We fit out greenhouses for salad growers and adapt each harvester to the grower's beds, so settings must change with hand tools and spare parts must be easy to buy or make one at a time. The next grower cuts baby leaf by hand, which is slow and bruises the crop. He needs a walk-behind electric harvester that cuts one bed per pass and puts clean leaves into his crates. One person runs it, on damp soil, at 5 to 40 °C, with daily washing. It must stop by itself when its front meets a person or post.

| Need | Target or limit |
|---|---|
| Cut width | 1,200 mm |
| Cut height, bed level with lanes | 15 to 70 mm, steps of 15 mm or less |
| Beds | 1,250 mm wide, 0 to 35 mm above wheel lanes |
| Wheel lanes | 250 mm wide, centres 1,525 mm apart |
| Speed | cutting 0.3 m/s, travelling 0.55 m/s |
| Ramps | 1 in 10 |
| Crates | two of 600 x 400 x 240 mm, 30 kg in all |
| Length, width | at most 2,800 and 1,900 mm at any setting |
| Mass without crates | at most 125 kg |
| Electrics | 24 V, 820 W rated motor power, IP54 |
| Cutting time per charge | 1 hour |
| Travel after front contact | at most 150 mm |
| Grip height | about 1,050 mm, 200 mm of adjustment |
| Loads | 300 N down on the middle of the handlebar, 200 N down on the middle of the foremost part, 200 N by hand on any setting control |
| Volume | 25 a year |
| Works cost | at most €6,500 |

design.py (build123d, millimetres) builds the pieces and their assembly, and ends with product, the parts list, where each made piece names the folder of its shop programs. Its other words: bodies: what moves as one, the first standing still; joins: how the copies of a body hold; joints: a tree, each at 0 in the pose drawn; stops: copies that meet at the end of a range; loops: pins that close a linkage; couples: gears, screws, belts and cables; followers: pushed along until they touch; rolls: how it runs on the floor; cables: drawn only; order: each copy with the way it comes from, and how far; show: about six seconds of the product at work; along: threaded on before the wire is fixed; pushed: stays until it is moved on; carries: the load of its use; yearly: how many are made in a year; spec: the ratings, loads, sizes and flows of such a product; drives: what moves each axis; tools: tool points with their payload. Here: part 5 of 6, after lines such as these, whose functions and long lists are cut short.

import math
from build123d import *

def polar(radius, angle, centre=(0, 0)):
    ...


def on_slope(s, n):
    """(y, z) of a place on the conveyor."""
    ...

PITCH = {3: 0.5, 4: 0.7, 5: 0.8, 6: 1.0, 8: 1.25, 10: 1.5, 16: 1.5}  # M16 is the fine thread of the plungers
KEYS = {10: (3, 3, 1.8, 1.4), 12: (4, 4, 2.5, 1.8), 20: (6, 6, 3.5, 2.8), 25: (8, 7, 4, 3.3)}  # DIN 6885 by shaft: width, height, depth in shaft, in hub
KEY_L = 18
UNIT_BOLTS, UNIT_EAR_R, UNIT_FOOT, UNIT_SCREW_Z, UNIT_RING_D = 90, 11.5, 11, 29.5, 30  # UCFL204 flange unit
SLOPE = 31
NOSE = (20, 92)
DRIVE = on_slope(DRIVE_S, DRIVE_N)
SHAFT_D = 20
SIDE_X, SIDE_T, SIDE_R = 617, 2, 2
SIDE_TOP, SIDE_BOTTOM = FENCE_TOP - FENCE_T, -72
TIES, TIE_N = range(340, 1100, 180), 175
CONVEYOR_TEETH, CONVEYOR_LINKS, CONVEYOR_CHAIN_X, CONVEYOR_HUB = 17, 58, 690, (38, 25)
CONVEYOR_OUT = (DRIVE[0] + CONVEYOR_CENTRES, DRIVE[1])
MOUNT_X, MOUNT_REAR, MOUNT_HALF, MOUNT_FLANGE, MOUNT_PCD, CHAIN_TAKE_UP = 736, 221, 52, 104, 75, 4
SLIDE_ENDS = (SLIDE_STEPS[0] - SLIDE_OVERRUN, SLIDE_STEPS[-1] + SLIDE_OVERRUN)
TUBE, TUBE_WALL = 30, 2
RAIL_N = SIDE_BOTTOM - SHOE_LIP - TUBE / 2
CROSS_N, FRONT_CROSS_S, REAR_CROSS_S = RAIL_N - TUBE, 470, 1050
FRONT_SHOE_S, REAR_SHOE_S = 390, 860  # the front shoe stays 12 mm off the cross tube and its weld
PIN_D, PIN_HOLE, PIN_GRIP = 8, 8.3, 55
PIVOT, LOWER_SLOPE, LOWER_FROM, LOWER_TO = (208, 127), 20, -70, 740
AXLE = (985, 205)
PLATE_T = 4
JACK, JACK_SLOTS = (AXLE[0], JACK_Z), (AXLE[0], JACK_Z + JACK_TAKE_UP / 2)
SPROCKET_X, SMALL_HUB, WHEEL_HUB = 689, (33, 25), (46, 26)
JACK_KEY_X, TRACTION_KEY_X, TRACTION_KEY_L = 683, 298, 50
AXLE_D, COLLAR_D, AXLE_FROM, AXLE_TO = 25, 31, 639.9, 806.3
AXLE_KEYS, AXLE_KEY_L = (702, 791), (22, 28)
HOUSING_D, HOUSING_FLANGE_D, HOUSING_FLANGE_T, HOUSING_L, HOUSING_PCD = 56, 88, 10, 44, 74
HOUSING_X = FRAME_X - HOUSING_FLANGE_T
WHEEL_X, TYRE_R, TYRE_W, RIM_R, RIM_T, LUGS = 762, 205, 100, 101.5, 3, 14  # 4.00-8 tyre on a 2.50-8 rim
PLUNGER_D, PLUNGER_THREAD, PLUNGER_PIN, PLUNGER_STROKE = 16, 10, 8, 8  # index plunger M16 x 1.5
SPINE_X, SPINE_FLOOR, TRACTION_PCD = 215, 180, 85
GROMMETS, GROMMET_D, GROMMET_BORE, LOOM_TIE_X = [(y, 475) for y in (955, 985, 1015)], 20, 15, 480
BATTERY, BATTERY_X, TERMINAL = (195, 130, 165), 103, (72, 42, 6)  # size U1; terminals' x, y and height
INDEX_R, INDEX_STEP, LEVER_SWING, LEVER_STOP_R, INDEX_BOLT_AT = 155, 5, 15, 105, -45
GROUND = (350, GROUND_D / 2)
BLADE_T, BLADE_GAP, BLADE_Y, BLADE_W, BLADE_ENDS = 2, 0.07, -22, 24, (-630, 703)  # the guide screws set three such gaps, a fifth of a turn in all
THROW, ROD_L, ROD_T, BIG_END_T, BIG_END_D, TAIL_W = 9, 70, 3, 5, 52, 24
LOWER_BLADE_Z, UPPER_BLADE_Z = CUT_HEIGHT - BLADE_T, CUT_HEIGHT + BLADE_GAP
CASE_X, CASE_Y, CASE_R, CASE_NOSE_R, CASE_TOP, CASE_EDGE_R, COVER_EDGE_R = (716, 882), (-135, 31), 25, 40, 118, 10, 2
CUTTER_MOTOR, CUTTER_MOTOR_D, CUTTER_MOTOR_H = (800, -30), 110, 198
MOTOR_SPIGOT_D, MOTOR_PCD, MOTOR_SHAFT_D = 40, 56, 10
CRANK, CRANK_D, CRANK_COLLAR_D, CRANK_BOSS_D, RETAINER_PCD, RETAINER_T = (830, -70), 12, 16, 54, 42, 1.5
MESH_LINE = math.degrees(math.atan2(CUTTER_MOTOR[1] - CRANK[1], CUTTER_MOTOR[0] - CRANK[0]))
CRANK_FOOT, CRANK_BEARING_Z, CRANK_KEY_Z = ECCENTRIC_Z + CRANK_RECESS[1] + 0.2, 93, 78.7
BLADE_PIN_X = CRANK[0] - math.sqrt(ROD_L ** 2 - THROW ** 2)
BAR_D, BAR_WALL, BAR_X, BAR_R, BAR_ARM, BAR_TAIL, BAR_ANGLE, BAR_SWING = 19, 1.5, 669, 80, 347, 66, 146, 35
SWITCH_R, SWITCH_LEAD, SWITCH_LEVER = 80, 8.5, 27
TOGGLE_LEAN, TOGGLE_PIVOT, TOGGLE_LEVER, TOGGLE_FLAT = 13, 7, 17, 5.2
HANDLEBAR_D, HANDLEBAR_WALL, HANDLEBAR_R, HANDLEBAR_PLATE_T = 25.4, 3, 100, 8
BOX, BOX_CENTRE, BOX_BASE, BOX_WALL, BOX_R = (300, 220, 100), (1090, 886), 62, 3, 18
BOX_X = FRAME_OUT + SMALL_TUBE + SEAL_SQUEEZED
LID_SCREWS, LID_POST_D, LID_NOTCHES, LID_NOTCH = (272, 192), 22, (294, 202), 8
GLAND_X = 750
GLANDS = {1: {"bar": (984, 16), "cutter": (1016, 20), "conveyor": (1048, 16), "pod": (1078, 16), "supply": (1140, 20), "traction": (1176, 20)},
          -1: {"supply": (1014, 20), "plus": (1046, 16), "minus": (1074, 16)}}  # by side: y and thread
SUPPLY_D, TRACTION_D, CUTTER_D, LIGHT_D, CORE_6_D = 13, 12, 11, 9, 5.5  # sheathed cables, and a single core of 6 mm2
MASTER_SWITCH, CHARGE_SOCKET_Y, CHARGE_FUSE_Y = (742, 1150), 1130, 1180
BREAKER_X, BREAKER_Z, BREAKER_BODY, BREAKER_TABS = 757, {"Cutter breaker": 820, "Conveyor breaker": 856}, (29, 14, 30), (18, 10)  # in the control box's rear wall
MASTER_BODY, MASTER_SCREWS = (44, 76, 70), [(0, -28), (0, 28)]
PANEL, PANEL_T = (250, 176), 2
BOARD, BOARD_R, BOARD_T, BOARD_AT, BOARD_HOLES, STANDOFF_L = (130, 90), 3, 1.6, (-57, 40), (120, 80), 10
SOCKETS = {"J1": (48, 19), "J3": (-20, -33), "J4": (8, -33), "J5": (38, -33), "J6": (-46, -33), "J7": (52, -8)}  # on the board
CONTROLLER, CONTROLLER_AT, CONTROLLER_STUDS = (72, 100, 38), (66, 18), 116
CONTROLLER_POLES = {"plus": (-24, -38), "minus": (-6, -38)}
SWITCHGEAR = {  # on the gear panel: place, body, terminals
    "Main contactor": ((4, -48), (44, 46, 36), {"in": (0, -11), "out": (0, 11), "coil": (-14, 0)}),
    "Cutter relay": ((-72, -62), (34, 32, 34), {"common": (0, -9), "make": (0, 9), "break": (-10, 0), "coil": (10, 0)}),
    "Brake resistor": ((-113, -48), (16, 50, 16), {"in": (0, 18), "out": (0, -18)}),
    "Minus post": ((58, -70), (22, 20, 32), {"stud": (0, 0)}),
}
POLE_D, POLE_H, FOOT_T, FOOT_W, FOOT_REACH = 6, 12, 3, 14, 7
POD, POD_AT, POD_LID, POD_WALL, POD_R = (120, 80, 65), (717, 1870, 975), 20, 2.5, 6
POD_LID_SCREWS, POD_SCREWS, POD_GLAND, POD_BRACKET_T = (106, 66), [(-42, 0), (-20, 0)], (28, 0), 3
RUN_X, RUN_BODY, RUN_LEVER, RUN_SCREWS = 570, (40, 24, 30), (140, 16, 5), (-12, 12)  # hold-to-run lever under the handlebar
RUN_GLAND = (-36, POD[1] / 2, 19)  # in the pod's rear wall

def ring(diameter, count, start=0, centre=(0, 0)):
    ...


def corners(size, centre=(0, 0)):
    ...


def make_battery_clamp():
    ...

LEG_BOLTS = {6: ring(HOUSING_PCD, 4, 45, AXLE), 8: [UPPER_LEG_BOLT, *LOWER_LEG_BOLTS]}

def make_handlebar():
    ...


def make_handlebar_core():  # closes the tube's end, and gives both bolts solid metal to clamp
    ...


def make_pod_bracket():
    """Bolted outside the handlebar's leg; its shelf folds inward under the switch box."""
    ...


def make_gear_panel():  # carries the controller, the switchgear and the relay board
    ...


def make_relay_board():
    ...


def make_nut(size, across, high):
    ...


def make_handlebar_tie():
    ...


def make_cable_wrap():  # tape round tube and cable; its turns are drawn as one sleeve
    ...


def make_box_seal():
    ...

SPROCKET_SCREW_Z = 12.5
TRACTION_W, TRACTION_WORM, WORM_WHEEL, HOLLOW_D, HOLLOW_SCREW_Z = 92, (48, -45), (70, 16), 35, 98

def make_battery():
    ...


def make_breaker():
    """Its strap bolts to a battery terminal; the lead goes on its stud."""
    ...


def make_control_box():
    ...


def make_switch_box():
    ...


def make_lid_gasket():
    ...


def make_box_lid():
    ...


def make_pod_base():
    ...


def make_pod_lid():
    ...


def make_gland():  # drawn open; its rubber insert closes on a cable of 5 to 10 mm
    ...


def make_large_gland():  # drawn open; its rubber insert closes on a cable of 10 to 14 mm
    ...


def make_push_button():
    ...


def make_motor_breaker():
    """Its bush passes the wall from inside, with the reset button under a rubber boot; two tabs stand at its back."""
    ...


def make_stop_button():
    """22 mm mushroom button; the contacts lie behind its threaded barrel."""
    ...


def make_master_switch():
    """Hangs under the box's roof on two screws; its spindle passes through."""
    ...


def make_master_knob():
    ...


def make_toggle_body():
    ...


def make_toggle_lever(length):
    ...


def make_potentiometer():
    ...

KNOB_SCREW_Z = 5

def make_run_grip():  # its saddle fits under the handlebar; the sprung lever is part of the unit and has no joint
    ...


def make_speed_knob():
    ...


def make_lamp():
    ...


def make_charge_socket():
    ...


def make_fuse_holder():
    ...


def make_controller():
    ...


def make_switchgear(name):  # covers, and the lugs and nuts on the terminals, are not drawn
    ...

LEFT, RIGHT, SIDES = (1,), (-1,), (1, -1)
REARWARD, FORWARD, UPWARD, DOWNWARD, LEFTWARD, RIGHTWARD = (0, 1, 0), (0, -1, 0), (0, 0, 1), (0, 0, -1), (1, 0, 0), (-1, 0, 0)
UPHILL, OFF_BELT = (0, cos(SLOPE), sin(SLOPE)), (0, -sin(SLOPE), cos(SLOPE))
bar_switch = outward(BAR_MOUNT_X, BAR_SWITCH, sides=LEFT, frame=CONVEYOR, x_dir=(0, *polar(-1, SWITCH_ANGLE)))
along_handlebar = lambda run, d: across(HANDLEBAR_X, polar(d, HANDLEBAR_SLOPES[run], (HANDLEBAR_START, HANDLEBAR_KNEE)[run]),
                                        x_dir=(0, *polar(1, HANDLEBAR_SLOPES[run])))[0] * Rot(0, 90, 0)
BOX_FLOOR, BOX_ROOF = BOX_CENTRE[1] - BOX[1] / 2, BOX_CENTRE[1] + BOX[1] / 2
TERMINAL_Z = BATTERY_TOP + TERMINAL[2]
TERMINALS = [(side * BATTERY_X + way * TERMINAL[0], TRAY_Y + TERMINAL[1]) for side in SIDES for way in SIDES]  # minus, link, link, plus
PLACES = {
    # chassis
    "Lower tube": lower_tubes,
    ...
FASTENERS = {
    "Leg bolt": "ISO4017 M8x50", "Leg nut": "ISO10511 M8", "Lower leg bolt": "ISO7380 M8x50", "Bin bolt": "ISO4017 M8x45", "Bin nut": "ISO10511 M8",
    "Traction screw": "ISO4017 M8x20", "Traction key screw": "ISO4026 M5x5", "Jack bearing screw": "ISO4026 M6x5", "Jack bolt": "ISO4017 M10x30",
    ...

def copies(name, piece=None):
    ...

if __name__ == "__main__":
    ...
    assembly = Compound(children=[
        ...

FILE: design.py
        *copies("Bar switch body", make_toggle_body()),  # Bar switch body
        *copies("Bar switch lever", make_toggle_lever(SWITCH_LEVER)),  # Bar switch lever
        *copies("Bar switch nut", make_nut(12, 14, 2.5)),  # Bar switch nut
        *copies("Handlebar", make_handlebar()),  # Handlebar
        *copies("Run grip", make_run_grip()),  # Run grip
        *copies("Run grip screw"),  # Run grip screw
        *copies("Handlebar tie", make_handlebar_tie()),  # Handlebar tie
        *copies("Cable wrap", make_cable_wrap()),  # Cable wrap
        *copies("Handlebar core", make_handlebar_core()),  # Handlebar core
        *copies("Handlebar bolt"),  # Handlebar bolt
        *copies("Handlebar nut"),  # Handlebar nut
        *copies("Battery", make_battery()),  # Battery
        *copies("Battery clamp", make_battery_clamp()),  # Battery clamp
        *copies("Clamp rod"),  # Clamp rod
        *copies("Clamp nut"),  # Clamp nut
        *copies("Breaker", make_breaker()),  # Breaker
        *copies("Terminal screw"),  # Terminal screw
        *copies("Control box", make_control_box()),  # Control box
        *copies("Switch box", make_switch_box()),  # Switch box
        *copies("Box lid", make_box_lid()),  # Box lid
        *copies("Lid gasket", make_lid_gasket()),  # Lid gasket
        *copies("Lid screw"),  # Lid screw
        *copies("Box seal", make_box_seal()),  # Box seal
        *copies("Box washer"),  # Box washer
        *copies("Box bolt"),  # Box bolt
        *copies("Box nut"),  # Box nut
        *copies("Gland", make_gland()),  # Gland
        *copies("Large gland", make_large_gland()),  # Large gland
        *copies("Gear panel", make_gear_panel()),  # Gear panel
        *copies("Board standoff"),  # Board standoff
        *copies("Relay board", make_relay_board()),  # Relay board
        *copies("Board screw"),  # Board screw
        *copies("Controller stud"),  # Controller stud
        *copies("Controller", make_controller()),  # Controller
        *copies("Controller nut"),  # Controller nut
        *copies("Switchgear stud"),  # Switchgear stud
        *copies("Main contactor", make_switchgear("Main contactor")),  # Main contactor
        *copies("Cutter relay", make_switchgear("Cutter relay")),  # Cutter relay
        *copies("Brake resistor", make_switchgear("Brake resistor")),  # Brake resistor
        *copies("Minus post", make_switchgear("Minus post")),  # Minus post
        *copies("Switchgear nut"),  # Switchgear nut
        *copies("Cutter breaker", make_motor_breaker()),  # Cutter breaker
        *copies("Conveyor breaker", make_motor_breaker()),  # Conveyor breaker
        *copies("Breaker nut", make_nut(12, 14, 2.5)),  # Breaker nut
        *copies("Master switch", make_master_switch()),  # Master switch
        *copies("Master screw"),  # Master screw
        *copies("Master knob", make_master_knob()),  # Master knob
        *copies("Charge socket", make_charge_socket()),  # Charge socket
        *copies("Charge fuse", make_fuse_holder()),  # Charge fuse
        *copies("Ring nut", make_nut(22, 26, 5)),  # Ring nut
        *copies("Fuse nut", make_nut(12, 14, 2.5)),  # Fuse nut
        *copies("Pod bracket", make_pod_bracket()),  # Pod bracket
        *copies("Pod bolt"),  # Pod bolt
        *copies("Pod nut"),  # Pod nut
        *copies("Pod base", make_pod_base()),  # Pod base
        *copies("Pod screw"),  # Pod screw
        *copies("Pod screw nut"),  # Pod screw nut
        *copies("Pod gland", make_gland()),  # Pod gland
        *copies("Pod lid", make_pod_lid()),  # Pod lid
        *copies("Pod lid screw"),  # Pod lid screw
        *copies("Stop button", make_stop_button()),  # Stop button
        *copies("Stop button nut", make_nut(22, 26, 5)),  # Stop button nut
        *copies("Start button", make_push_button()),  # Start button
        *copies("Start button nut", make_nut(12, 14, 2.5)),  # Start button nut
        *copies("Reverse button", make_push_button()),  # Reverse button
        *copies("Reverse button nut", make_nut(12, 14, 2.5)),  # Reverse button nut
        *copies("Toggle body", make_toggle_body()),  # Toggle body
        *copies("Toggle lever", make_toggle_lever(TOGGLE_LEVER)),  # Toggle lever
        *copies("Toggle nut", make_nut(12, 14, 2.5)),  # Toggle nut
        *copies("Potentiometer", make_potentiometer()),  # Potentiometer
        *copies("Potentiometer nut", make_nut(10, 13, 2)),  # Potentiometer nut
        *copies("Speed knob", make_speed_knob()),  # Speed knob
        *copies("Knob screw"),  # Knob screw
        *copies("Lamp", make_lamp()),  # Lamp
    ])


# ================================================================ the product
def each(*names, side=0):
    """The copies of these pieces; with side, only those on the left (1) or the right (-1)."""
    return [f"{name}-{k + 1}" for name in names for k, place in enumerate(PLACES[name]) if side * place.position.X >= 0]


def pairs(first, second, how):
    """Joins each copy of the first piece to the nearest copy of the second."""
    near = lambda place: min(range(len(PLACES[second])), key=lambda k: (PLACES[second][k].position - place.position).length)
    return [[f"{first}-{k + 1}", f"{second}-{near(place) + 1}", how] for k, place in enumerate(PLACES[first])]


def sided(first, second, how):
    """Joins the copies of two pieces that stand on the same side."""
    return [[a, b, how] for side in SIDES for a in each(first, side=side) for b in each(second, side=side)]


def all_to(first, second, how):
    return [[a, b, how] for a in each(first) for b in each(second)]


def put(names, way=UPWARD, travel=100, **more):
    return [{"put": names, "from": list(way), "travel": travel, **more}]


def fit(*names, travel=60, side=0, way=1, only=None):
    """Steps that bring each copy in along its own z; pieces named together go in as one."""
    steps = {}
    for k, place in enumerate(PLACES[names[0]]):
        if side * place.position.X >= 0 and (only is None or k in only):
            axis = tuple(round(way * v, 6) + 0.0 for v in place.z_axis.direction)
            steps.setdefault(axis if len(names) == 1 else (*axis, k), []).extend(f"{name}-{k + 1}" for name in names)
    return [{"put": copies, "from": list(axis[:3]), "travel": travel} for axis, copies in steps.items()]


def from_the_side(name, travel, only):
    """Each copy comes in from its side of the machine, and then along its own z."""
    return [{"put": [f"{name}-{k + 1}"], "path": [[round(travel * v, 4) for v in place.z_axis.direction], [math.copysign(250, place.position.X), 0, 0]]}
            for k, place in enumerate(PLACES[name]) if k in only]


def keys_in(name, only=None):
    return [{"put": [f"{name}-{k + 1}"], "from": [round(v, 6) for v in place.x_axis.direction], "travel": 12} for k, place in enumerate(PLACES[name]) if only is None or k in only]


def sideways(name, travel=60, way=1):
    return [step for side in SIDES for step in put(each(name, side=side), (way * side, 0, 0), travel)]


def group(name, *steps):
    return [{"group": name, "steps": [step for part in steps for step in part]}]


def first(*names):
    return [{"put": list(names)}]


def made(name, material, finish):
    return {name: {"folder": SAME_AS.get(name, name).lower().replace(" ", "_"), "material": material, "finish": finish, **({"set": True} if name in RIVETED else {})}}


def thread(d, pitch, start, end, male=False):
    return {"male": male, "d": d, "pitch": pitch, "from": list(start), "to": list(end)}


def unit(name, finish, material, grams, *threads, **more):
    return {"bought": name, "finish": finish, "material": material, "grams": grams, **({"threads": list(threads)} if threads else {}), **more}


BAR, SHEET, STAINLESS, HARD = "aluminium 6061-T6", "aluminium 5052-H32", "stainless steel 304", "case-hardening steel 16MnCr5"
RIVETED, SAME_AS = ["Blade pin"], {"Jack nut plate": "Nut plate"}
PURPLE, WHITE, BLACK, GREY = "#6a3596 paint", "#f4f5f7 paint", "black plastic", "#c3c7c2 plastic"
MADE = {
    (BAR, "aluminium"): ["Lower tube", "Slide rail", "Front cross tube", "Rear cross tube", "Leg", "Box arm", "Box stub", "Bin arm", "Bin rail", "Battery clamp",
                         "Axle housing", "Wheel hub", "Leg guard spacer", "Ground roller tube", "Ground roller cap", "Bed tube", "Nose cap",
                         "Drive roller tube", "Drive roller plug", "Tension lug", "Guard post", "Guard spacer", "Backbone", "Cutter bracket", "Safety bar", "Handlebar",
                         "M6 sleeve", "M8 sleeve", "M10 sleeve", "Bin sleeve", "Tie tube", "Tube end", "Handlebar core", "Handlebar plate", "Left lever", "Right lever",
                         "Jack lug", "Bin slat", "Leg plate", "Bar wing"],
    (SHEET, "aluminium"): ["Spine plate", "Battery tray", "Leg guard", "Index plate", "Tensioner",
                           "Motor mount", "Chain guard", "Guard back", "Gearbox stay", "Gear panel", "Spring lug", "Leg guard back", "Bar cam"],
    (SHEET, PURPLE): ["Left side plate", "Right side plate", "Left bar mount", "Right bar mount"],
    (BAR, PURPLE): ["Gearbox housing", "Gearbox cover", "Bar boss", "Bar peg"],
    (SHEET, WHITE): ["Left fence", "Right fence"],
    (SHEET, "black paint"): ["Pod bracket"],
    (STAINLESS, "stainless steel"): ["Jackshaft", "Stub axle", "Axle washer", "Ground roller stub", "Scraper", "Nose tube", "Nose stub", "Long stub", "Short stub",
                                     "Nut plate", "Jack nut plate", "Bearing retainer", "Slide handle"],
    ("stainless steel 420", "stainless steel"): ["Upper blade", "Lower blade", "Guide bush"],
    ("steel C45", "zinc steel"): ["Drive flange"],
    (HARD, "steel"): ["Pinion", "Crank gear", "Eccentric", "Blade pin"],
    ("alloy steel 42CrMo4", "steel"): ["Crankshaft"],
    ("phosphor bronze", "bronze"): ["Connecting rod", "Pivot bush"],
    ("acetal (POM)", BLACK): ["Slide shoe", "Rail guide"],
    ("HDPE", "white plastic"): ["Bed strip"],
    ("HDPE", BLACK): ["Edge strip"],
    ("rubber NBR", "black rubber"): ["Lagging", "End lagging", "Gasket"],
    ("felt", "grey felt"): ["Wiper", "Lower wiper"],
    ("FR4", "green plastic"): ["Relay board"],
}

TRACTION = "worm gear motor 24 V 350 W 30:1, hollow shaft 20, with spring brake and clutch lever"
LIFTING = "worm gear motor 24 V 120 W 30:1"
CUTTING = "permanent-magnet motor 24 V 350 W 3000 rpm"
GAS_SPRING = "gas spring 200 N, 445 long, stroke 180, with two eyes"
FLANGE_UNIT, PLUNGER, WHEEL = "flange bearing unit UCFL204, polymer housing", "index plunger M16 x 1.5 with rest position, 8 mm pin", "lugged wheel 4.00-8, four bolts on 115"
BAR_TOGGLE = "sealed toggle switch 24 V 10 A, long lever, bush with a flat"
TOGGLE, ENCLOSURE, SMALL_BOX = "sealed toggle switch 24 V 10 A", "enclosure 300 x 220 x 100 IP65", "enclosure 120 x 80 x 65 IP65"
radial = lambda d, z, bore, hub: thread(d, PITCH[d], (0, hub / 2, z), (0, bore / 2, z))
lid_threads = lambda way: [thread(4, 0.7, (*p, way * BOX_BASE), (*p, way * (BOX_BASE - 14))) for p in corners(LID_SCREWS)]
gland_threads = lambda way: [thread(size, 1.5, *[(y - BOX_CENTRE[0], depth - BOX[1] / 2, way * (GLAND_X - BOX_X)) for depth in (0, BOX_WALL)]) for y, size in GLANDS[way].values()]
panel_nut = lambda d, pitch, high, grams: unit(f"panel nut M{d}x{pitch}", "nickel", "brass C360", grams, thread(d, pitch, (0, 0, 0), (0, 0, high)))
key = lambda shaft, length, grams: unit(f"parallel key DIN 6885 A {KEYS[shaft][0]}x{KEYS[shaft][1]}x{length}", "steel", "steel C45", grams)
unit_housing_entry = unit(FLANGE_UNIT, BLACK, "PBT-GF30", 170)
unit_ring_entry = unit(FLANGE_UNIT, "stainless steel", "stainless steel 420", 110, radial(6, UNIT_SCREW_Z, SHAFT_D, UNIT_RING_D))
plunger_body_entry = unit(PLUNGER, "stainless steel", STAINLESS, 35, thread(PLUNGER_D, PITCH[PLUNGER_D], (0, 0, 0), (0, 0, -PLUNGER_THREAD), True))
toggle_bush_thread, button_thread = thread(12, 0.75, (0, 0, 0), (0, 0, 8.5), True), thread(12, 0.75, (0, 0, 0), (0, 0, -10), True)
motor_breaker = lambda amps: unit(f"push-to-reset thermal circuit breaker 24 V {amps} A, with sealing boot", BLACK, "PBT-GF30", 18, thread(12, 0.75, (0, 0, 0), (0, 0, 9), True))
barrel = thread(22, 1, (0, 0, 0), (0, 0, -14), True)

BOUGHT = {
    **{name: {"bought": size} for name, size in FASTENERS.items()},
    **{f"{place} bearing {ring_name}": {"bought": f"BEARING {size}"} for place, size in (("Axle", 6005), ("Ground", 6003), ("Nose", 6001), ("Crank", 6001)) for ring_name in ("outer", "inner")},
    "Gland": {"bought": "GLAND M16", "finish": BLACK}, "Pod gland": {"bought": "GLAND M16", "finish": BLACK},
    "Large gland": unit("cable gland M20 x 1.5 for 10 to 14 mm", BLACK, "PA6", 11, thread(20, 1.5, (0, 0, 0), (0, 0, -9), True)),
    "Frame plug": unit("ribbed tube plug 30 x 30", BLACK, "LDPE", 5), "Leg plug": unit("ribbed tube plug 80 x 30", BLACK, "LDPE", 11),
    "Arm plug": unit("ribbed tube plug 25 x 25", BLACK, "LDPE", 4), "Grommet": unit("snap-in cable bush for a 20 mm hole", BLACK, "PA6", 2),
    "Bar cap": unit("flat end plug for 19 mm tube", BLACK, "ABS", 4),
    "Box seal": unit("sealing washer 5 x 16 x 1.5", "black rubber", "rubber EPDM", 0.4), "Lid gasket": unit("lid gasket for enclosure 300 x 220", "black rubber", "rubber EPDM", 8),
    "Crate": unit("vented harvest crate 600 x 400", BLACK, "HDPE", 1400, prop=True),
    "Traction gearmotor": unit(TRACTION, "black paint", "aluminium A380", 4600, *[thread(8, 1.25, (0, *p), (16, *p)) for p in ring(TRACTION_PCD, 4, 45)]),
    "Traction output": unit(TRACTION, "steel", "steel C45", 850, thread(5, 0.8, (HOLLOW_D / 2, 0, HOLLOW_SCREW_Z), (SHAFT_D / 2 + KEYS[SHAFT_D][3], 0, HOLLOW_SCREW_Z))),
    "Traction key": key(SHAFT_D, TRACTION_KEY_L, 14), "Jack key": key(SHAFT_D, KEY_L, 5), "Conveyor key": key(SHAFT_D, KEY_L, 5),
    "Inner axle key": key(AXLE_D, AXLE_KEY_L[0], 9), "Outer axle key": key(AXLE_D, AXLE_KEY_L[1], 11),
    "Crank key": key(CRANK_D, KEY_L, 2), "Pinion key": key(MOTOR_SHAFT_D, KEY_L, 1),
    "Jack bearing housing": unit_housing_entry, "Jack bearing ring": unit_ring_entry, "Roller bearing housing": unit_housing_entry, "Roller bearing ring": unit_ring_entry,
    "Small sprocket": unit("sprocket 08B 11 teeth, bore 20", "zinc steel", "steel C45", 130, radial(5, SPROCKET_SCREW_Z, SHAFT_D, SMALL_HUB[0])),
    "Wheel sprocket": unit("sprocket 08B 33 teeth, bore 25", "zinc steel", "steel C45", 730, radial(5, SPROCKET_SCREW_Z, AXLE_D, WHEEL_HUB[0])),
    "Conveyor sprocket": unit("sprocket 06B 17 teeth, bore 20", "zinc steel", "steel C45", 190, radial(5, SPROCKET_SCREW_Z, SHAFT_D, CONVEYOR_HUB[0])),
    "Drop chain": unit("roller chain 08B, 50 links", "blackened steel", "steel C45", 440), "Conveyor chain": unit("roller chain 06B, 58 links", "blackened steel", "steel C45", 225),
    "Hub bush": unit("flanged sintered bronze bush 25 x 28 x 20", "bronze", "sintered bronze", 22),
    "Rim": unit(WHEEL, "#b9b7b0 paint", "steel DC01", 900), "Tyre": unit(WHEEL, "#38332e rubber", "rubber NR", 1900),
    "Freewheel body": plunger_body_entry, "Freewheel pin": unit(PLUNGER, BLACK, STAINLESS, 22),
    "Index plunger body": plunger_body_entry, "Index plunger pin": unit(PLUNGER, BLACK, STAINLESS, 22),
    "Grip": unit("hand grip for 30 x 10 flat bar", "black rubber", "rubber EPDM", 60),
    **{name: unit("cable tie 4.8 x 200", BLACK, "PA6", 1, flexible=True) for name in ("Cable tie", "Loom tie", "Handlebar tie")},
    "Cable wrap": unit("adhesive PVC loom tape, 19 mm", BLACK, "PVC", 20, flexible=True),
    "Strip screw": unit("countersunk tapping screw ISO 7050 ST4.2x16", "stainless steel", STAINLESS, 1.4, thread(4.2, -1.4, (0, 0, -2), (0, 0, -16), True)),
    "Belt": unit("endless food conveyor belt 1200 x 2886 x 1.3", "#2f94f5 plastic", "TPU", 4600, flexible=True),
    "Conveyor gearbox": unit(LIFTING, "aluminium", "aluminium A380", 1150, *[thread(6, 1, (0, *p), (13, *p)) for p in ring(MOUNT_PCD, 4, 45)]),
    "Conveyor motor": unit(LIFTING, "black paint", "mild steel S235", 2100), "End bell": unit(LIFTING, "aluminium", "aluminium A380", 250),
    "Brush cap": unit(LIFTING, BLACK, "bakelite", 6), "Shaft cap": unit(LIFTING, "#f2702a plastic", "PP", 20), "Conveyor output": unit(LIFTING, "steel", "steel C45", 260),
    "Height pin": unit("push-button ball lock pin 8 x 50", "stainless steel", STAINLESS, 55),
    "Gas spring tube": unit(GAS_SPRING, "stainless steel", STAINLESS, 130), "Gas spring rod": unit(GAS_SPRING, "stainless steel", STAINLESS, 100),
    "Crank washer": unit("wide washer ISO 7093 M5", "zinc steel", "steel DC01", 1.5), "Nose washer": unit("extra wide washer ISO 7094 M8", "stainless steel", STAINLESS, 13),
    "Cutter motor": unit(CUTTING, "black paint", "mild steel S235", 3480, *[thread(5, 0.8, (*p, 0), (*p, 13)) for p in ring(MOTOR_PCD, 3, MESH_LINE)]),
    "Cutter rotor": unit(CUTTING, "steel", "steel C45", 120),
    "Grease nipple": unit("grease nipple DIN 71412 M6", "zinc steel", "free-cutting steel 11SMnPb30", 3, thread(6, 1, (0, 0, 0), (0, 0, -5.5), True)),
    "Bar pin": unit("clevis pin ISO 2341 8 x 36", "stainless steel", STAINLESS, 18), "R-clip": unit("R-clip 2 mm", "stainless steel", "stainless spring steel 301", 2, flexible=True),
    "Bar switch body": unit(BAR_TOGGLE, BLACK, "PBT-GF30", 20, toggle_bush_thread), "Bar switch lever": unit(BAR_TOGGLE, "nickel", "brass C360", 4),
    "Bar switch nut": panel_nut(12, 0.75, 2.5, 1),
    "Toggle body": unit(TOGGLE, BLACK, "PBT-GF30", 20, toggle_bush_thread), "Toggle lever": unit(TOGGLE, BLACK, "brass C360", 3), "Toggle nut": panel_nut(12, 0.75, 2.5, 1),
    "Battery": unit("sealed lead-acid battery 12 V 33 Ah, size U1", "dark grey plastic", "ABS", 9800,
                    *[thread(5, 0.8, (x, TERMINAL[1], BATTERY[2] + TERMINAL[2]), (x, TERMINAL[1], BATTERY[2] + TERMINAL[2] - 14)) for x in (TERMINAL[0], -TERMINAL[0])]),
    "Breaker": unit("thermal circuit breaker 24 V 60 A", BLACK, "PBT-GF30", 35),
    "Control box": unit(ENCLOSURE, GREY, "ASA", 450, *lid_threads(1), *gland_threads(1)),
    "Switch box": unit(ENCLOSURE, GREY, "ASA", 450, *lid_threads(-1), *gland_threads(-1)), "Box lid": unit(ENCLOSURE, GREY, "ASA", 340),
    "Controller": unit("mobility scooter motor controller 24 V 45 A, with single-ended 0 to 4 V throttle, reverse input, neutral lock-out and brake output", BLACK, "ABS V0", 300),
    "Main contactor": unit("DC contactor 24 V 100 A, normally open", BLACK, "PBT-GF30", 150), "Cutter relay": unit("changeover power relay 24 V 100 A", BLACK, "PBT-GF30", 75),
    "Cutter breaker": motor_breaker(20), "Conveyor breaker": motor_breaker(8), "Breaker nut": panel_nut(12, 0.75, 2.5, 1),
    "Minus post": unit("insulated terminal post M6, 100 A", BLACK, "PA6-GF30", 25),
    "Brake resistor": unit("aluminium-housed resistor 0.22 ohm 50 W", "aluminium", BAR, 30),
    "Master switch": unit("emergency disconnect switch, two poles, 24 V 80 A, with panel gasket", BLACK, "PA6-GF30", 330, thread(6, 1, (0, 0, 10), (0, 0, 22), True),
                          *[thread(5, 0.8, (*p, 0), (*p, -12)) for p in MASTER_SCREWS]),
    "Master knob": unit("mushroom knob 36 mm, M6", "#c0281e plastic", "PA6", 14, thread(6, 1, (0, 0, 0), (0, 0, 14))),
    "Charge socket": unit("charging socket 24 V 8 A with cover", BLACK, "PA6", 25, barrel),
    "Charge fuse": unit("panel fuse holder with 7.5 A fuse", BLACK, "PA6", 10, thread(12, 0.75, (0, 0, 0), (0, 0, -12), True)),
    "Ring nut": panel_nut(22, 1, 5, 8), "Fuse nut": panel_nut(12, 0.75, 2.5, 1), "Stop button nut": panel_nut(22, 1, 5, 8), "Potentiometer nut": panel_nut(10, 0.75, 2, 1),
    "Pod base": unit(SMALL_BOX, "#eeeee6 plastic", "ASA", 85, *[thread(3, 0.5, (*p, POD[2] - POD_LID), (*p, POD[2] - POD_LID - 10)) for p in corners(POD_LID_SCREWS)],
                     thread(16, 1.5, (*POD_GLAND, 0), (*POD_GLAND, POD_WALL)),
                     thread(16, 1.5, RUN_GLAND, (RUN_GLAND[0], RUN_GLAND[1] - POD_WALL, RUN_GLAND[2]))),
    "Pod lid": unit(SMALL_BOX, "#eeeee6 plastic", "ASA", 50),
    "Stop button": unit("emergency stop button 22 mm, 24 V 6 A", "#c0281e plastic", "PA6", 40, barrel),
    "Run grip": unit("hold-to-run hand lever for 25.4 mm tube, sealed switch 24 V 6 A, open when released", BLACK, "PA6-GF30", 60,
                     *[thread(5, 0.8, (x, 0, -HANDLEBAR_D / 2), (x, 0, -26)) for x in RUN_SCREWS]),
    "Start button": unit("sealed push button 12 mm, normally open, 24 V 3 A", "green plastic", "PA6", 6, button_thread),
    "Reverse button": unit("sealed push button 12 mm, momentary, two changeover poles, 24 V 1 A", BLACK, "PA6", 7, button_thread),
    "Start button nut": panel_nut(12, 0.75, 2.5, 1), "Reverse button nut": panel_nut(12, 0.75, 2.5, 1),
    "Potentiometer": unit("potentiometer 5 kohm, linear", "nickel", "brass C360", 20, thread(10, 0.75, (0, 0, 0), (0, 0, 8), True)),
    "Speed knob": unit("knob 24 mm for a 6 mm spindle", BLACK, "ABS", 6, radial(3, KNOB_SCREW_Z, 6, 21)), "Lamp": unit("snap-in LED indicator 24 V, 8 mm", "green plastic", "PC", 4),
}

# ---------------------------------------------------------------- what moves as one
STUB_AXLE = ("Stub axle", "Axle bearing inner", "Inner axle key", "Outer axle key", "Wheel sprocket", "Wheel sprocket screw", "Axle washer", "Axle screw", "Drive flange", "Flange screw")
WHEEL_SET = ("Wheel hub", "Hub bush", "Rim", "Tyre", "Wheel bolt")

BODIES = {
    "jackshaft": each("Jackshaft", "Traction output", "Traction key", "Traction key screw", "Jack key", "Jack bearing ring", "Jack bearing screw", "Small sprocket", "Small sprocket screw"),
    "left axle": each(*STUB_AXLE, "Freewheel body", side=1),
    "left wheel": each(*WHEEL_SET, side=1),
    "freewheel pin": each("Freewheel pin"),
    "right axle": each(*STUB_AXLE, *WHEEL_SET, "Dog screw", side=-1),
    "levers": each("Left lever", "Right lever", "Grip", "Index plunger body", "Lever stop screw", "Ground bearing inner", "Ground roller stub", "Ground roller bolt",
                   "Scraper", "Scraper bolt", "Scraper nut"),
    "left index pin": ["Index plunger pin-1"], "right index pin": ["Index plunger pin-2"],
    "ground roller": each("Ground roller tube", "Ground roller cap", "Ground bearing outer"),
    "left height pin": ["Height pin-1"], "right height pin": ["Height pin-2"],
    "nose roller": each("Nose tube", "Nose cap", "Nose bearing outer"),
    "drive roller": [*each("Drive roller tube", "Lagging", "End lagging", "Drive roller plug", "Long stub", "Short stub", "Stub pin", "Roller bearing ring", "Roller bearing screw"),
                     "Conveyor key-1", "Conveyor sprocket-1", "Conveyor sprocket screw-1"],
    "conveyor output": ["Conveyor output-1", "Conveyor key-2", "Conveyor sprocket-2", "Conveyor sprocket screw-2"],
    "cutter rotor": each("Cutter rotor", "Pinion", "Pinion key", "Pinion screw"),
    "crank": each("Crankshaft", "Crank gear", "Eccentric", "Crank key", "Crank bearing inner", "Crank washer", "Crank screw"),
    "upper rod": ["Connecting rod-1"], "lower rod": ["Connecting rod-2"],
    "upper blade": ["Upper blade-1", "Blade pin-1"], "lower blade": ["Lower blade-1", "Blade pin-2"],
    "safety bar": each("Safety bar", "Bar wing", "Bar cap", "Bar cam"),
    "bar switch": each("Bar switch lever"),
}
NAMES = list(PLACES)
MOVING = {copy for body in BODIES.values() for copy in body}
BODIES["conveyor"] = [copy for copy in each(*NAMES[NAMES.index("Left side plate"):NAMES.index("Handlebar")]) if copy not in MOVING] + ["Spring bolt-2", "Spring nut-2"]


def hinge(name, parent, point, axis=LEFTWARD, body=None, **more):
    return {"name": name, "type": "hinge", "on": parent, "moves": body or name, "at": list(point), "axis": list(axis), **more}


def slide(name, parent, point, axis, travel, body=None, **more):
    return {"name": name, "type": "slide", "on": parent, "moves": body or name, "at": list(point), "axis": list(axis), "range": list(travel), **more}


def spot(name, k=0):
    return list(PLACES[name][k].position)


BLADE_STROKE = (CRANK[0] - ROD_L - THROW - BLADE_PIN_X, CRANK[0] - ROD_L + THROW - BLADE_PIN_X)
PIN_OUT = PIN_GRIP + 2
JOINTS = [
    hinge("jackshaft", "chassis", (0, *JACK)),
    hinge("left axle", "chassis", (HOUSING_X + HOUSING_L / 2, *AXLE)),
    hinge("right axle", "chassis", (-HOUSING_X - HOUSING_L / 2, *AXLE)),
    slide("freewheel pin", "left axle", spot("Freewheel pin"), LEFTWARD, (0, PLUNGER_STROKE), holds_by=["Freewheel pin-1", "Freewheel body-1"]),
    # with its pin in, the left wheel turns with the axle; the gearmotor's clutch lever is part of that unit and has no joint
    hinge("left wheel", "left axle", (WHEEL_X, *AXLE), after={"freewheel pin": PLUNGER_STROKE}, holds_by=["Freewheel pin-1", "Wheel hub-1"]),
    # each lever has its own pivot and plunger; roller and scraper tie them, and they are swung together as one body
    hinge("levers", "chassis", (0, *PIVOT), range=[0, LEVER_SWING], holds_by=["Index plunger pin-1", "Index plate-1"],
          after={"left index pin": PLUNGER_STROKE, "right index pin": PLUNGER_STROKE}),
    slide("left index pin", "levers", spot("Index plunger pin"), LEFTWARD, (0, PLUNGER_STROKE), holds_by=["Index plunger pin-1", "Index plunger body-1"]),
    slide("right index pin", "levers", spot("Index plunger pin", 1), RIGHTWARD, (0, PLUNGER_STROKE), holds_by=["Index plunger pin-2", "Index plunger body-2"]),
    hinge("ground roller", "levers", (0, *GROUND)),
    slide("height", "chassis", (0, *on_slope(REAR_SHOE_S, RAIL_N)), UPHILL, SLIDE_ENDS, "conveyor",
          after={"left height pin": PIN_OUT, "right height pin": PIN_OUT}, holds_by=["Height pin-1", "Slide rail-1"]),
    # the height pins are held in by their balls until the button is pressed
    slide("left height pin", "conveyor", spot("Height pin"), LEFTWARD, (0, PIN_OUT), comes_out=True),
    slide("right height pin", "conveyor", spot("Height pin", 1), RIGHTWARD, (0, PIN_OUT), comes_out=True),
    # a positive turn carries the belt's top run uphill
    hinge("nose roller", "conveyor", (0, *NOSE), RIGHTWARD),
    hinge("drive roller", "conveyor", (0, *DRIVE), RIGHTWARD),
    hinge("conveyor output", "conveyor", (MOUNT_X, *CONVEYOR_OUT), RIGHTWARD),
    hinge("cutter rotor", "conveyor", (*CUTTER_MOTOR, CASE_TOP), UPWARD),
    hinge("crank", "conveyor", (*CRANK, CRANK_BEARING_Z), UPWARD),
    hinge("upper rod", "crank", spot("Connecting rod"), UPWARD),
    hinge("lower rod", "crank", spot("Connecting rod", 1), UPWARD),
    slide("upper blade", "conveyor", (0, BLADE_Y, UPPER_BLADE_Z), LEFTWARD, BLADE_STROKE),
    slide("lower blade", "conveyor", (0, BLADE_Y, LOWER_BLADE_Z), LEFTWARD, BLADE_STROKE),
    # what the machine runs into pushes the bar back, with about 15 N, and it falls forward onto its pegs by its weight; its switch can be reset, by hand, only then, and that starts nothing
    hinge("safety bar", "conveyor", spot("Safety bar"), RIGHTWARD, range=[0, BAR_SWING], holds_by="load"),
    hinge("bar switch", "conveyor", spot("Bar switch lever"), tuple(-bar_switch[0].y_axis.direction), range=[0, 2 * TOGGLE_LEAN]),
]

JOINS = [
    # TIG welds
    *all_to("Lower tube", "Front cross tube", "weld"), *all_to("Slide rail", "Front cross tube", "weld"), *all_to("Slide rail", "Rear cross tube", "weld"),
    *all_to("Leg plate", "Rear cross tube", "weld"), *sided("Leg plate", "Lower tube", "weld"), *all_to("Spine plate", "Front cross tube", "weld"),
    *all_to("Spine plate", "Rear cross tube", "weld"), *all_to("Spine plate", "Battery tray", "weld"), *all_to("Bin rail", "Bin arm", "weld"),
    *sided("Handlebar plate", "Leg", "weld"), *sided("Box arm", "Leg", "weld"), *sided("Box stub", "Leg", "weld"), *all_to("Drive roller plug", "Drive roller tube", "weld"),
    *[[copy, mount, "weld"] for side, mount in ((1, "Left bar mount-1"), (-1, "Right bar mount-1")) for copy in each("Bar boss", "Bar peg", side=side)],
    *sided("M6 sleeve", "Leg", "weld"), *sided("M10 sleeve", "Lower tube", "weld"), *pairs("Bin sleeve", "Bin arm", "weld"),
    *[[sleeve, tube, "weld"] for sleeve, tube in zip(each("M8 sleeve"), [leg for leg in each("Leg") for _ in LEG_BOLTS[8]] + each("Lower tube"))],
    *all_to("Bin slat", "Bin rail", "weld"), ["Spring lug-1", "Tie tube-1", "weld"], ["Bar cam-1", "Safety bar-1", "weld"], *all_to("Bar wing", "Safety bar", "weld"),
    *all_to("Handlebar core", "Handlebar", "weld"), *[[end, tube, "weld"] for end, tube in zip(each("Tube end"), 2 * each("Bed tube") + 2 * each("Tie tube"))],
    # the tube plugs grip by ribs that bend, and are drawn smooth
    *[[f"Frame plug-{k + 1}", tube, "press"] for k, tube in enumerate(("Lower tube-1", "Lower tube-1", "Lower tube-2", "Lower tube-2", *each("Slide rail")))],
    *[[f"Arm plug-{k + 1}", tube, "press"] for k, tube in enumerate(("Box arm-1", "Box arm-1", "Box arm-2", "Box arm-2", *each("Bin arm")))],
    *sided("Leg plug", "Leg", "press"),
    *all_to("Bar cap", "Safety bar", "glue"),  # epoxy
    # rubber grips, stretched on
    ["Grip-1", "Left lever-1", "press"], ["Grip-2", "Right lever-1", "press"],
    # standoffs and studs clinch themselves into the sheet, and lamp and grommets snap in; their grooves and barbs are not drawn
    *all_to("Board standoff", "Gear panel", "press"), *all_to("Controller stud", "Gear panel", "press"), *all_to("Switchgear stud", "Gear panel", "press"),
    ["Lamp-1", "Pod lid-1", "press"], *sided("Grommet", "Spine plate", "press"),
    # bearings, bushes and rollers
    *sided("Axle bearing outer", "Axle housing", "press"), *sided("Axle bearing inner", "Stub axle", "press"), *sided("Hub bush", "Wheel hub", "press"),
    *all_to("Ground roller cap", "Ground roller tube", "press"), *sided("Ground bearing outer", "Ground roller cap", "press"),
    *all_to("Nose cap", "Nose tube", "press"), *sided("Nose bearing outer", "Nose cap", "press"),
    ["Long stub-1", "Drive roller plug-1", "press"], ["Short stub-1", "Drive roller plug-2", "press"], *sided("Stub pin", "Drive roller plug", "press"),
    *[[sleeve, "Drive roller tube-1", "glue"] for sleeve in each("Lagging", "End lagging")],  # contact cement
    # cutter
    *all_to("Crank bearing outer", "Gearbox housing", "press"), *all_to("Crank bearing inner", "Crankshaft", "press"),
    ["Blade pin-1", "Upper blade-1", "stake"], ["Blade pin-2", "Lower blade-1", "stake"],
    # clips, ties, tape and crates
    *sided("R-clip", "Bar pin", "clamp"), *all_to("Cable tie", "Left fence", "tie"), *all_to("Loom tie", "Rear cross tube", "tie"), *all_to("Handlebar tie", "Handlebar", "tie"),
    ["Cable wrap-1", "Handlebar-1", "glue"], *all_to("Crate", "Bin rail", "rests"),
]

# ---------------------------------------------------------------- order of assembly
UNDER_BELT, DOWNHILL = tuple(-v for v in OFF_BELT), tuple(-v for v in UPHILL)
FRONT_SHOE, REAR_SHOE = (0, 1, 4, 5), (2, 3, 6, 7)  # their bolts and nuts
LEG_SLEEVES, TUBE_SLEEVES = range(6), (6, 7)  # of the M8 sleeves
GEARMOTOR = each("Conveyor gearbox", "Conveyor motor", "End bell", "Brush cap", "Shaft cap", "Conveyor output")


def leg_steps(side, name):
    way = (side, 0, 0)
    return [*group(name, first(*each("Leg", side=side)), put(each("Handlebar plate", "Box arm", "Box stub", side=side), way), fit("Leg plug", side=side),
                   fit("M6 sleeve", side=side), fit("M8 sleeve", side=side, only=LEG_SLEEVES),
                   fit("Arm plug", only=(0, 1) if side > 0 else (2, 3))), *put([f"@{name}"], way, 200)]


def jack_steps(side, name):
    return [*group(name, first(*each("Jack lug", side=side)), fit("Jack screw nut", side=side), fit("Jack screw", side=side)), *put([f"@{name}"], (-side, 0, 0), 40)]


def hub_steps(side, name):
    return [*group(name, first(*each("Wheel hub", side=side)), fit("Hub bush", side=side)), *put([f"@{name}"], (side, 0, 0), 120)]


def housing_steps(side, name):
    """On the bench: the outboard bearing goes onto the axle up to its collar, and the two into the housing by a sleeve on the outer ring.
    Then a stepped anvil backs the axle's collar and the housing's end, and a flat sleeve on both rings presses the inboard bearing home."""
    bearing = lambda *only: fit("Axle bearing outer", "Axle bearing inner", side=side, only=only)
    axle = group(f"{name}'s axle", first(*each("Stub axle", side=side)), [{**step, "from": [-side, 0, 0]} for step in bearing(2, 3)])
    return [*group(name, first(*each("Axle housing", side=side)), axle, put([f"@{name}'s axle"], (side, 0, 0), 60), bearing(0, 1),
                   fit("Axle washer", side=side, only=(0, 1)), fit("Axle screw", side=side, only=(0, 1))),
            *put([f"@{name}"], (-side, 0, 0), AXLE_TO - AXLE_FROM)]


def side_steps(side, hand):
    way = (side, 0, 0)
    return [*group(f"{hand} side", first(f"{hand} side plate-1"), put([f"{hand} fence-1"], (-side, 0, 0)), fit("Fence screw", side=side), fit("Fence nut", side=side),
                   put(each("Tension lug", side=side), way), fit("Lug screw", side=side)),
            *put([f"@{hand} side"], way, 150)]


def mount_steps(side, hand):
    round_lever = lambda way, *names: [{"put": each(*names), "path": [[way * 9, 0, 0], list(way * 3 * bar_switch[0].x_axis.direction), [way * 40, 0, 0]]}]
    switch = [round_lever(-1, "Bar switch body", "Bar switch lever"), round_lever(1, "Bar switch nut")] if side > 0 else []
    return [*group(f"{hand} mount", first(f"{hand} bar mount-1"), fit("Bar boss", side=side), fit("Bar peg", side=side), *switch), *put([f"@{hand} mount"], (side, 0, 0), 80)]


CUTTER_STEPS = group(
    "cutter", first("Gearbox housing-1"), fit("Grease nipple"),
    group("cutter motor", first("Cutter motor-1", "Cutter rotor-1"), keys_in("Pinion key"), put(["Pinion-1"], DOWNWARD, 50), fit("Pinion screw")),
    put(["@cutter motor"]), fit("Motor screw"),
    group("crankshaft", first("Crankshaft-1"), fit("Crank bearing outer", "Crank bearing inner"), fit("Crank washer", only=[0]), fit("Crank screw", only=[0]), keys_in("Crank key")),
    put(["@crankshaft"], DOWNWARD), put(["Bearing retainer-1"], DOWNWARD), fit("Retainer screw"), put(["Crank gear-1"], DOWNWARD), put(["Connecting rod-1"], DOWNWARD),
    put(["Eccentric-1"], DOWNWARD), fit("Crank washer", only=[1]), fit("Crank screw", only=[1]), put(["Wiper-1"], DOWNWARD), put(["Backbone-1"], DOWNWARD), fit("Backbone screw"),
    group("upper blade", first("Upper blade-1"), fit("Blade pin", only=[0])), put(["@upper blade"], DOWNWARD),
    group("lower blade", first("Lower blade-1"), fit("Blade pin", only=[1])), put(["@lower blade"], DOWNWARD),
    fit("Guide bush", way=-1), fit("Guide screw"), fit("Guide nut"), put(["Connecting rod-2"], DOWNWARD), put(["Gasket-1"], DOWNWARD), put(["Lower wiper-1"], DOWNWARD),
    put(["Gearbox cover-1"], DOWNWARD), fit("Cover screw"), put(each("Cutter bracket")), fit("Bracket screw"), put(["Gearbox stay-1"]), fit("Stay screw"))

CONVEYOR_STEPS = group(
    "conveyor", first(*each("Bed tube")), fit("Tube end", only=range(8)), put(each("Bed strip", "Edge strip"), OFF_BELT), fit("Strip screw"),
    group("nose roller", first("Nose tube-1"), fit("Nose cap"), fit("Nose bearing outer", "Nose bearing inner"), fit("Nose stub")), put(["@nose roller"], DOWNHILL),
    *[group(name, first(f"Drive roller plug-{k + 1}"), fit(name), fit("Stub pin", only=[k])) for k, name in enumerate(("Long stub", "Short stub"))],
    group("drive roller", first("Drive roller tube-1"), put(["@Long stub"], LEFTWARD), put(["@Short stub"], RIGHTWARD), put(["Lagging-1"], RIGHTWARD, 1400),
          fit("End lagging", travel=420), fit("Nut plate", travel=120)),
    put(["@drive roller"], UPHILL, 150), side_steps(1, "Left"), fit("Bed bolt", side=1), fit("Nose washer", side=1), fit("Nose screw", side=1),
    put(["Belt-1"], RIGHTWARD, 1400), side_steps(-1, "Right"), fit("Bed bolt", side=-1), fit("Nose washer", side=-1), fit("Nose screw", side=-1),
    fit("Motor mount", travel=120), fit("Tensioner", way=-1), fit("Slide handle"), fit("Handle screw"),
    fit("Roller bearing housing", "Roller bearing ring", travel=75), fit("Lock washer"), fit("Lock bolt"),
    group("tie", first("Tie tube-1"), fit("Tube end", only=(8, 9)), put(["Spring lug-1"], DOWNHILL)), put(["@tie"], UNDER_BELT), fit("Tie bolt"), fit("Roller bearing screw"),
    fit("Tension nut"), fit("Tension bolt", travel=80), keys_in("Conveyor key", [0]), put(["Conveyor sprocket-1"], LEFTWARD),
    put(GEARMOTOR, LEFTWARD), fit("Gearmotor bolt", travel=20), keys_in("Conveyor key", [1]),
    [{"put": ["Conveyor sprocket-2"], "path": [[-30, 0, 0], [0, -75, 0], [30, 0, 0], [0, 0, -150]]}], fit("Conveyor sprocket screw", travel=20),
    [{"put": ["Conveyor chain-1"], "in_place": "wound"}], fit("Guard spacer"), put(["Guard back-1"], DOWNWARD), fit("Guard post"), fit("Post screw"),
    put(["Chain guard-1"], FORWARD, 300), fit("Guard screw"),
    fit("Rail guide"), fit("Rail guide bolt"), fit("Rail guide washer"), fit("Rail guide nut"),
    CUTTER_STEPS, put(["@cutter"], FORWARD, 200), fit("Bracket bolt"), fit("Bracket nut", travel=20), fit("Stay bolt"), fit("Stay nut", travel=20),
    mount_steps(1, "Left"), mount_steps(-1, "Right"), fit("Mount screw"), fit("Mount nut", travel=20), [{"put": each("Cable tie"), "in_place": "tied"}])

ORDER = [step for steps in (
    first("Front cross tube-1", "Rear cross tube-1"), put(each("Spine plate"), UNDER_BELT), put(["Battery tray-1"], DOWNWARD), put(each("Slide rail"), OFF_BELT),
    sideways("Leg plate"), sideways("Lower tube"), fit("M8 sleeve", only=TUBE_SLEEVES), fit("M10 sleeve"), fit("Frame plug", travel=20),
    put(["Slide shoe-1", "Slide shoe-3"], DOWNHILL, 280), fit("Slide shoe", only=(1, 3)),
    leg_steps(1, "left leg"), leg_steps(-1, "right leg"), fit("Leg bolt"), fit("Leg nut"),
    group("bin holder", first(*each("Bin arm")), put(each("Bin rail")), put(each("Bin slat")), fit("Bin sleeve"), fit("Arm plug", only=(4, 5))),
    put(["@bin holder"], REARWARD, 200), fit("Bin bolt"), fit("Bin nut"),
    put(each("Traction gearmotor", "Traction output"), LEFTWARD), fit("Traction washer"), fit("Traction screw"),
    fit("Jack bearing housing", "Jack bearing ring"), put(each("Jack nut plate"), DOWNWARD, 300), fit("Jack washer"), fit("Jack bolt"),
    jack_steps(1, "left jack"), jack_steps(-1, "right jack"), fit("Lower leg bolt"),
    put(["Jackshaft-1"], LEFTWARD, 1450), [{"put": ["Traction key-1"], "path": [[56, 0, 0], [0, 0, 30]]}], fit("Traction key screw"), fit("Jack bearing screw", travel=30),
    housing_steps(1, "left housing"), housing_steps(-1, "right housing"), fit("Housing screw"), fit("Leg guard back", travel=140),
    [{"put": [f"Jack key-{k + 1}"], "path": [[0, 0, 4], [side * 60, 0, 0]]} for k, side in enumerate(SIDES)], fit("Small sprocket", way=-1), fit("Small sprocket screw", travel=20),
    keys_in("Inner axle key"), fit("Wheel sprocket", travel=130), fit("Wheel sprocket screw"), [{"put": each("Drop chain"), "in_place": "wound"}],
    fit("Leg guard spacer"), fit("Leg guard", travel=130), fit("Leg guard screw", travel=90),
    hub_steps(1, "left hub"), hub_steps(-1, "right hub"), keys_in("Outer axle key"), fit("Drive flange"), fit("Flange screw"),
    fit("Axle washer", only=(2, 3)), fit("Axle screw", only=(2, 3)), fit("Freewheel body", "Freewheel pin"), fit("Dog screw"), fit("Rim", "Tyre", travel=150), fit("Wheel bolt"),
    sideways("Index plate"), fit("Index bolt"), fit("Index nut", travel=20), fit("Pivot bush"), put(["Left lever-1"], LEFTWARD), put(["Right lever-1"], RIGHTWARD),
    fit("Pivot washer"), fit("Pivot bolt", travel=80), fit("Pivot nut", travel=20), fit("Lever stop screw"), fit("Index plunger body", "Index plunger pin"), fit("Grip", travel=150),
    group("ground roller", first("Ground roller tube-1"), fit("Ground roller cap"), fit("Ground bearing outer", "Ground bearing inner"), fit("Ground roller stub")),
    put(["@ground roller"], DOWNWARD, 120), fit("Ground roller bolt"), put(["Scraper-1"], REARWARD), fit("Scraper bolt"),
    [{"put": each("Scraper nut", side=side), "path": [[-side * 130, 0, 0], [0, 0, 900]]} for side in SIDES],
    put(each("Battery"), UPWARD, 250), put(["Battery clamp-1"]), fit("Clamp rod", travel=200), fit("Clamp nut"), fit("Breaker"), fit("Terminal screw"),
    put(each("Gas spring rod", "Gas spring tube"), OFF_BELT), fit("Spring bolt", only=[0]), fit("Spring nut", only=[0]),
    CONVEYOR_STEPS, [{"put": ["@conveyor"], "path": [[0, *polar(40, SLOPE + 90)], [0, *polar(150, SLOPE)], [0, 0, 900]]}], fit("Spring bolt", only=[1]), fit("Spring nut", only=[1]),
    from_the_side("Shoe bolt", 70, FRONT_SHOE + REAR_SHOE), fit("Shoe washer", travel=15, only=REAR_SHOE), from_the_side("Shoe washer", 45, FRONT_SHOE),
    fit("Shoe nut", travel=15, only=REAR_SHOE), from_the_side("Shoe nut", 45, FRONT_SHOE),
    fit("Slide stop bolt", travel=50), fit("Slide stop nut", travel=12), fit("Height pin", travel=70),
    group("bar", first("Safety bar-1"), put(each("Bar wing"), (0, *polar(1, BAR_ANGLE + 90))), fit("Bar cam"), fit("Bar cap")), put(["@bar"], (0, *polar(1, BAR_ANGLE)), 150), fit("Bar pin"), keys_in("R-clip"),
    group("handlebar", first("Handlebar-1"), fit("Handlebar core", travel=220), put(["Run grip-1"], DOWNWARD), fit("Run grip screw")), put(["@handlebar"], REARWARD, 250), fit("Handlebar bolt"), fit("Handlebar nut", travel=20),
    fit("Grommet", travel=30), [{"put": each("Loom tie", "Handlebar tie"), "in_place": "tied"}, {"put": each("Cable wrap"), "in_place": "wound"}],
    fit("Box seal"), group("control box", first("Control box-1"), fit("Gland", side=1), fit("Large gland", side=1),
          group("panel", first("Gear panel-1"), fit("Board standoff", way=-1), fit("Controller stud", way=-1), fit("Switchgear stud", way=-1),
                put(each(*SWITCHGEAR), LEFTWARD), fit("Switchgear nut"), fit("Relay board"), fit("Board screw"), fit("Controller"), fit("Controller nut")),
          put(["@panel"], LEFTWARD), [{"put": each(*BREAKER_Z), "path": [[0, -22, 0], [100, 0, 0]]}], fit("Breaker nut")), put(["@control box"], LEFTWARD),
    group("switch box", first("Switch box-1"), fit("Gland", side=-1), fit("Large gland", side=-1),
          [{"put": ["Master switch-1"], "path": [[0, 0, -30], [-100, 0, 0]]}], fit("Master screw"), fit("Master knob"),
          fit("Charge socket"), fit("Charge fuse"), fit("Ring nut", travel=40), fit("Fuse nut", travel=40)),
    put(["@switch box"], RIGHTWARD), fit("Box washer", travel=80), fit("Box bolt", travel=80), fit("Box nut", travel=12), fit("Lid gasket"), fit("Box lid", way=-1), fit("Lid screw"),
    group("pod", first("Pod bracket-1"), fit("Pod base"), fit("Pod screw"), fit("Pod screw nut", travel=12), fit("Pod gland"),
          group("pod lid", first("Pod lid-1"), fit("Stop button"), fit("Stop button nut"), fit("Start button"), fit("Start button nut"),
                fit("Reverse button"), fit("Reverse button nut"), fit("Toggle body", "Toggle lever", way=-1), fit("Toggle nut"),
                fit("Potentiometer", way=-1), fit("Potentiometer nut"), fit("Speed knob"), fit("Knob screw", travel=20), fit("Lamp")), put(["@pod lid"]), fit("Pod lid screw")),
    put(["@pod"], LEFTWARD), fit("Pod bolt"), fit("Pod nut"), [{"put": each("Crate"), "path": [[0, 0, 35], [0, 450, 0]]}],
) for step in steps]

# ---------------------------------------------------------------- electrics
# Supply: two 12 V 33 Ah batteries in series, 24 V; 60 A breaker on the right battery's plus; two-pole master switch in the switch box,
# which cuts everything when it is pressed down; 6 mm2. The frame carries no current. Crimped lugs, plugs and the terminals' boots are not drawn
# Charging: socket under the switch box, behind a 7.5 A fuse, on the batteries' side of the master switch; 1.5 mm2.
# Live rail: 24 V, from the master switch to the main contactor and to J1; through F3 (4 A) it feeds the stop circuit alone.
# Stop circuit: F3, bar switch (J6, 2 x 1 mm2), stop button and hold-to-run lever (J5, 12 x 0.5 mm2) in series, then the start button, which the contact of relay K1 bridges.
# K1 holds itself and the main contactor (J3). Either stop, the released lever, the master switch or a broken wire drops both, and only the start button brings them back.
# Drive rail: 24 V behind the main contactor (100 A), so that a welded relay can't keep a motor running; 6 mm2.
# Traction: 45 A peak from the scooter controller, which also releases the spring brake (1 A); 2 x 4 mm2 + 2 x 0.75 mm2. Its enable, knob and lamp: J5 to J7.
# The knob drives forward only. It stops at its end, 0 V, and the 820 ohm in its feed keep its top at 4.1 to 4.5 V: full speed, and under the
# controller's broken-wire limit. After a stop it must go back to its end before the wheels turn.
# Reverse is hold-to-run: the button closes the reverse input and lays 1.4 V on the throttle input, for 0.2 m/s; let go, it springs back to the knob.
# Cutter: 18 A, 90 A at start and stall, through a 20 A thermal breaker and the 100 A relay (toggle, J5 to J3); 2 x 4 mm2.
# The dropped relay lays the motor on the brake resistor, which stops the blades in about 0.15 s.
# Conveyor: 7 A, 23 A at start and stall with its leads, through F2 (20 A), relay K2 (30 A; toggle, J5), the 23 A plug J4 and an 8 A thermal breaker; 2 x 2.5 mm2.
# Each breaker opens within seconds at a stall and within the hour at 145 % of its rating, and is reset from outside the box; F2 only guards the board against a short.
def cable(d, finish, *stations):
    """A station is a point, or (point, direction); ("conveyor", ...) rides on the conveyor."""
    bodies = ["conveyor" if station[0] == "conveyor" else "chassis" for station in stations]
    stations = [station[1:] if body == "conveyor" else station if len(station) == 2 else (station,) for body, station in zip(bodies, stations)]
    points = [Vector(station[0]) for station in stations]
    ways = [Vector(station[1]) if len(station) == 2 else (points[k + 1] - points[k]).normalized() + (points[k] - points[k - 1]).normalized() for k, station in enumerate(stations)]
    return {"d": d, "finish": finish, "through": [[body, [round(v, 2) for v in point], [round(v, 3) for v in way.normalized()]] for body, point, way in zip(bodies, points, ways)]}


def out_of_gland(side, name):
    return [((side * GLAND_X, GLANDS[side][name][0], z), DOWNWARD) for z in (BOX_FLOOR + 10, BOX_FLOOR - 28)]


def into_gland(side, name):
    return [(point, UPWARD) for point, _ in reversed(out_of_gland(side, name))]


def cores(name):
    """Where a cable's sheath ends, inside the control box."""
    return into_gland(1, name)[-1]


def socket(name, way=LEFTWARD):
    return tuple((PLACES["Relay board"][0] * Pos(*SOCKETS[name], BOARD_T)).position), way


def lug(name, terminal, angle, leaves=True):
    """On a terminal's side; the angle lies in the gear panel's plane, from rearward toward upward."""
    body, terminals = (CONTROLLER, CONTROLLER_POLES) if name == "Controller" else SWITCHGEAR[name][1:]
    return tuple((PLACES[name][0] * Pos(*polar(POLE_D / 2, angle, terminals[terminal]), body[2] + POLE_H - 3)).position), (0, *polar(1 if leaves else -1, angle))


def onto_lug(name, terminal, angle):
    return lug(name, terminal, angle, leaves=False)


def breaker_tab(name, way):
    """way: 1 for the upper tab, where the lead arrives from the lid's side, -1 for the lower one, which it leaves."""
    return tuple((PLACES[name][0] * Pos(way * BREAKER_TABS[0] / 2, 3.15, 3 - BREAKER_BODY[2] - BREAKER_TABS[1])).position), (-way, 0, 0)


def under_flange(x, d):
    return [("conveyor", (x, *on_slope(s, SIDE_TOP - SIDE_T - d / 2 - 0.3)), DOWNHILL) for s in (TIES[-1] + 5, TIES[0] - 5)]


def on_handlebar(run, distance, turn=0):
    """On top of the tube, or turned from there toward its outer side."""
    place = along_handlebar(run, distance) * Rot(0, 0, turn) * Pos(0, (HANDLEBAR_D + LIGHT_D) / 2 + 0.3)
    return tuple(place.position), tuple(place.z_axis.direction)


def master_pole(x, y, way=UPWARD):
    return (x - MASTER_SWITCH[0], MASTER_SWITCH[1] + y, BOX_ROOF - BOX_WALL - MASTER_BODY[2]), way


def through_grommet(side, k, way):
    return [((side * (SPINE_X + PLATE_T / 2) + 8 * step * way[0], *GROMMETS[k]), way) for step in (-1, 1)]


def in_loom_tie(side, d, n, way):
    return (side * LOOM_TIE_X, *on_slope(REAR_CROSS_S + TUBE / 2 + d / 2 + 0.1, CROSS_N + n)), way


def in_pod(x, y, z):
    return tuple(Vector(POD_AT) + Vector(x, y, z))


RED, DARK, PALE = "#b3231b rubber", "black rubber", "#c9cbc6 rubber"
SCREW_TOP, CONTROLLER_SIDE_X = TERMINAL_Z + 3.5, BOX_X + BOX_WALL + PANEL_T + 26
CONTROLLER_FOOT, CONTROLLER_FRONT = BOX_CENTRE[1] + CONTROLLER_AT[1] - CONTROLLER[1] / 2, BOX_CENTRE[0] + CONTROLLER_AT[0] - CONTROLLER[0] / 2
POD_FAN = (in_pod(*POD_GLAND, 8), UPWARD)
CABLES = [
    # batteries, master switch and charging
    cable(CORE_6_D, DARK, ((*TERMINALS[1], SCREW_TOP), UPWARD), ((0, TERMINALS[1][1], SCREW_TOP + 30), RIGHTWARD), ((*TERMINALS[2], SCREW_TOP), DOWNWARD)),
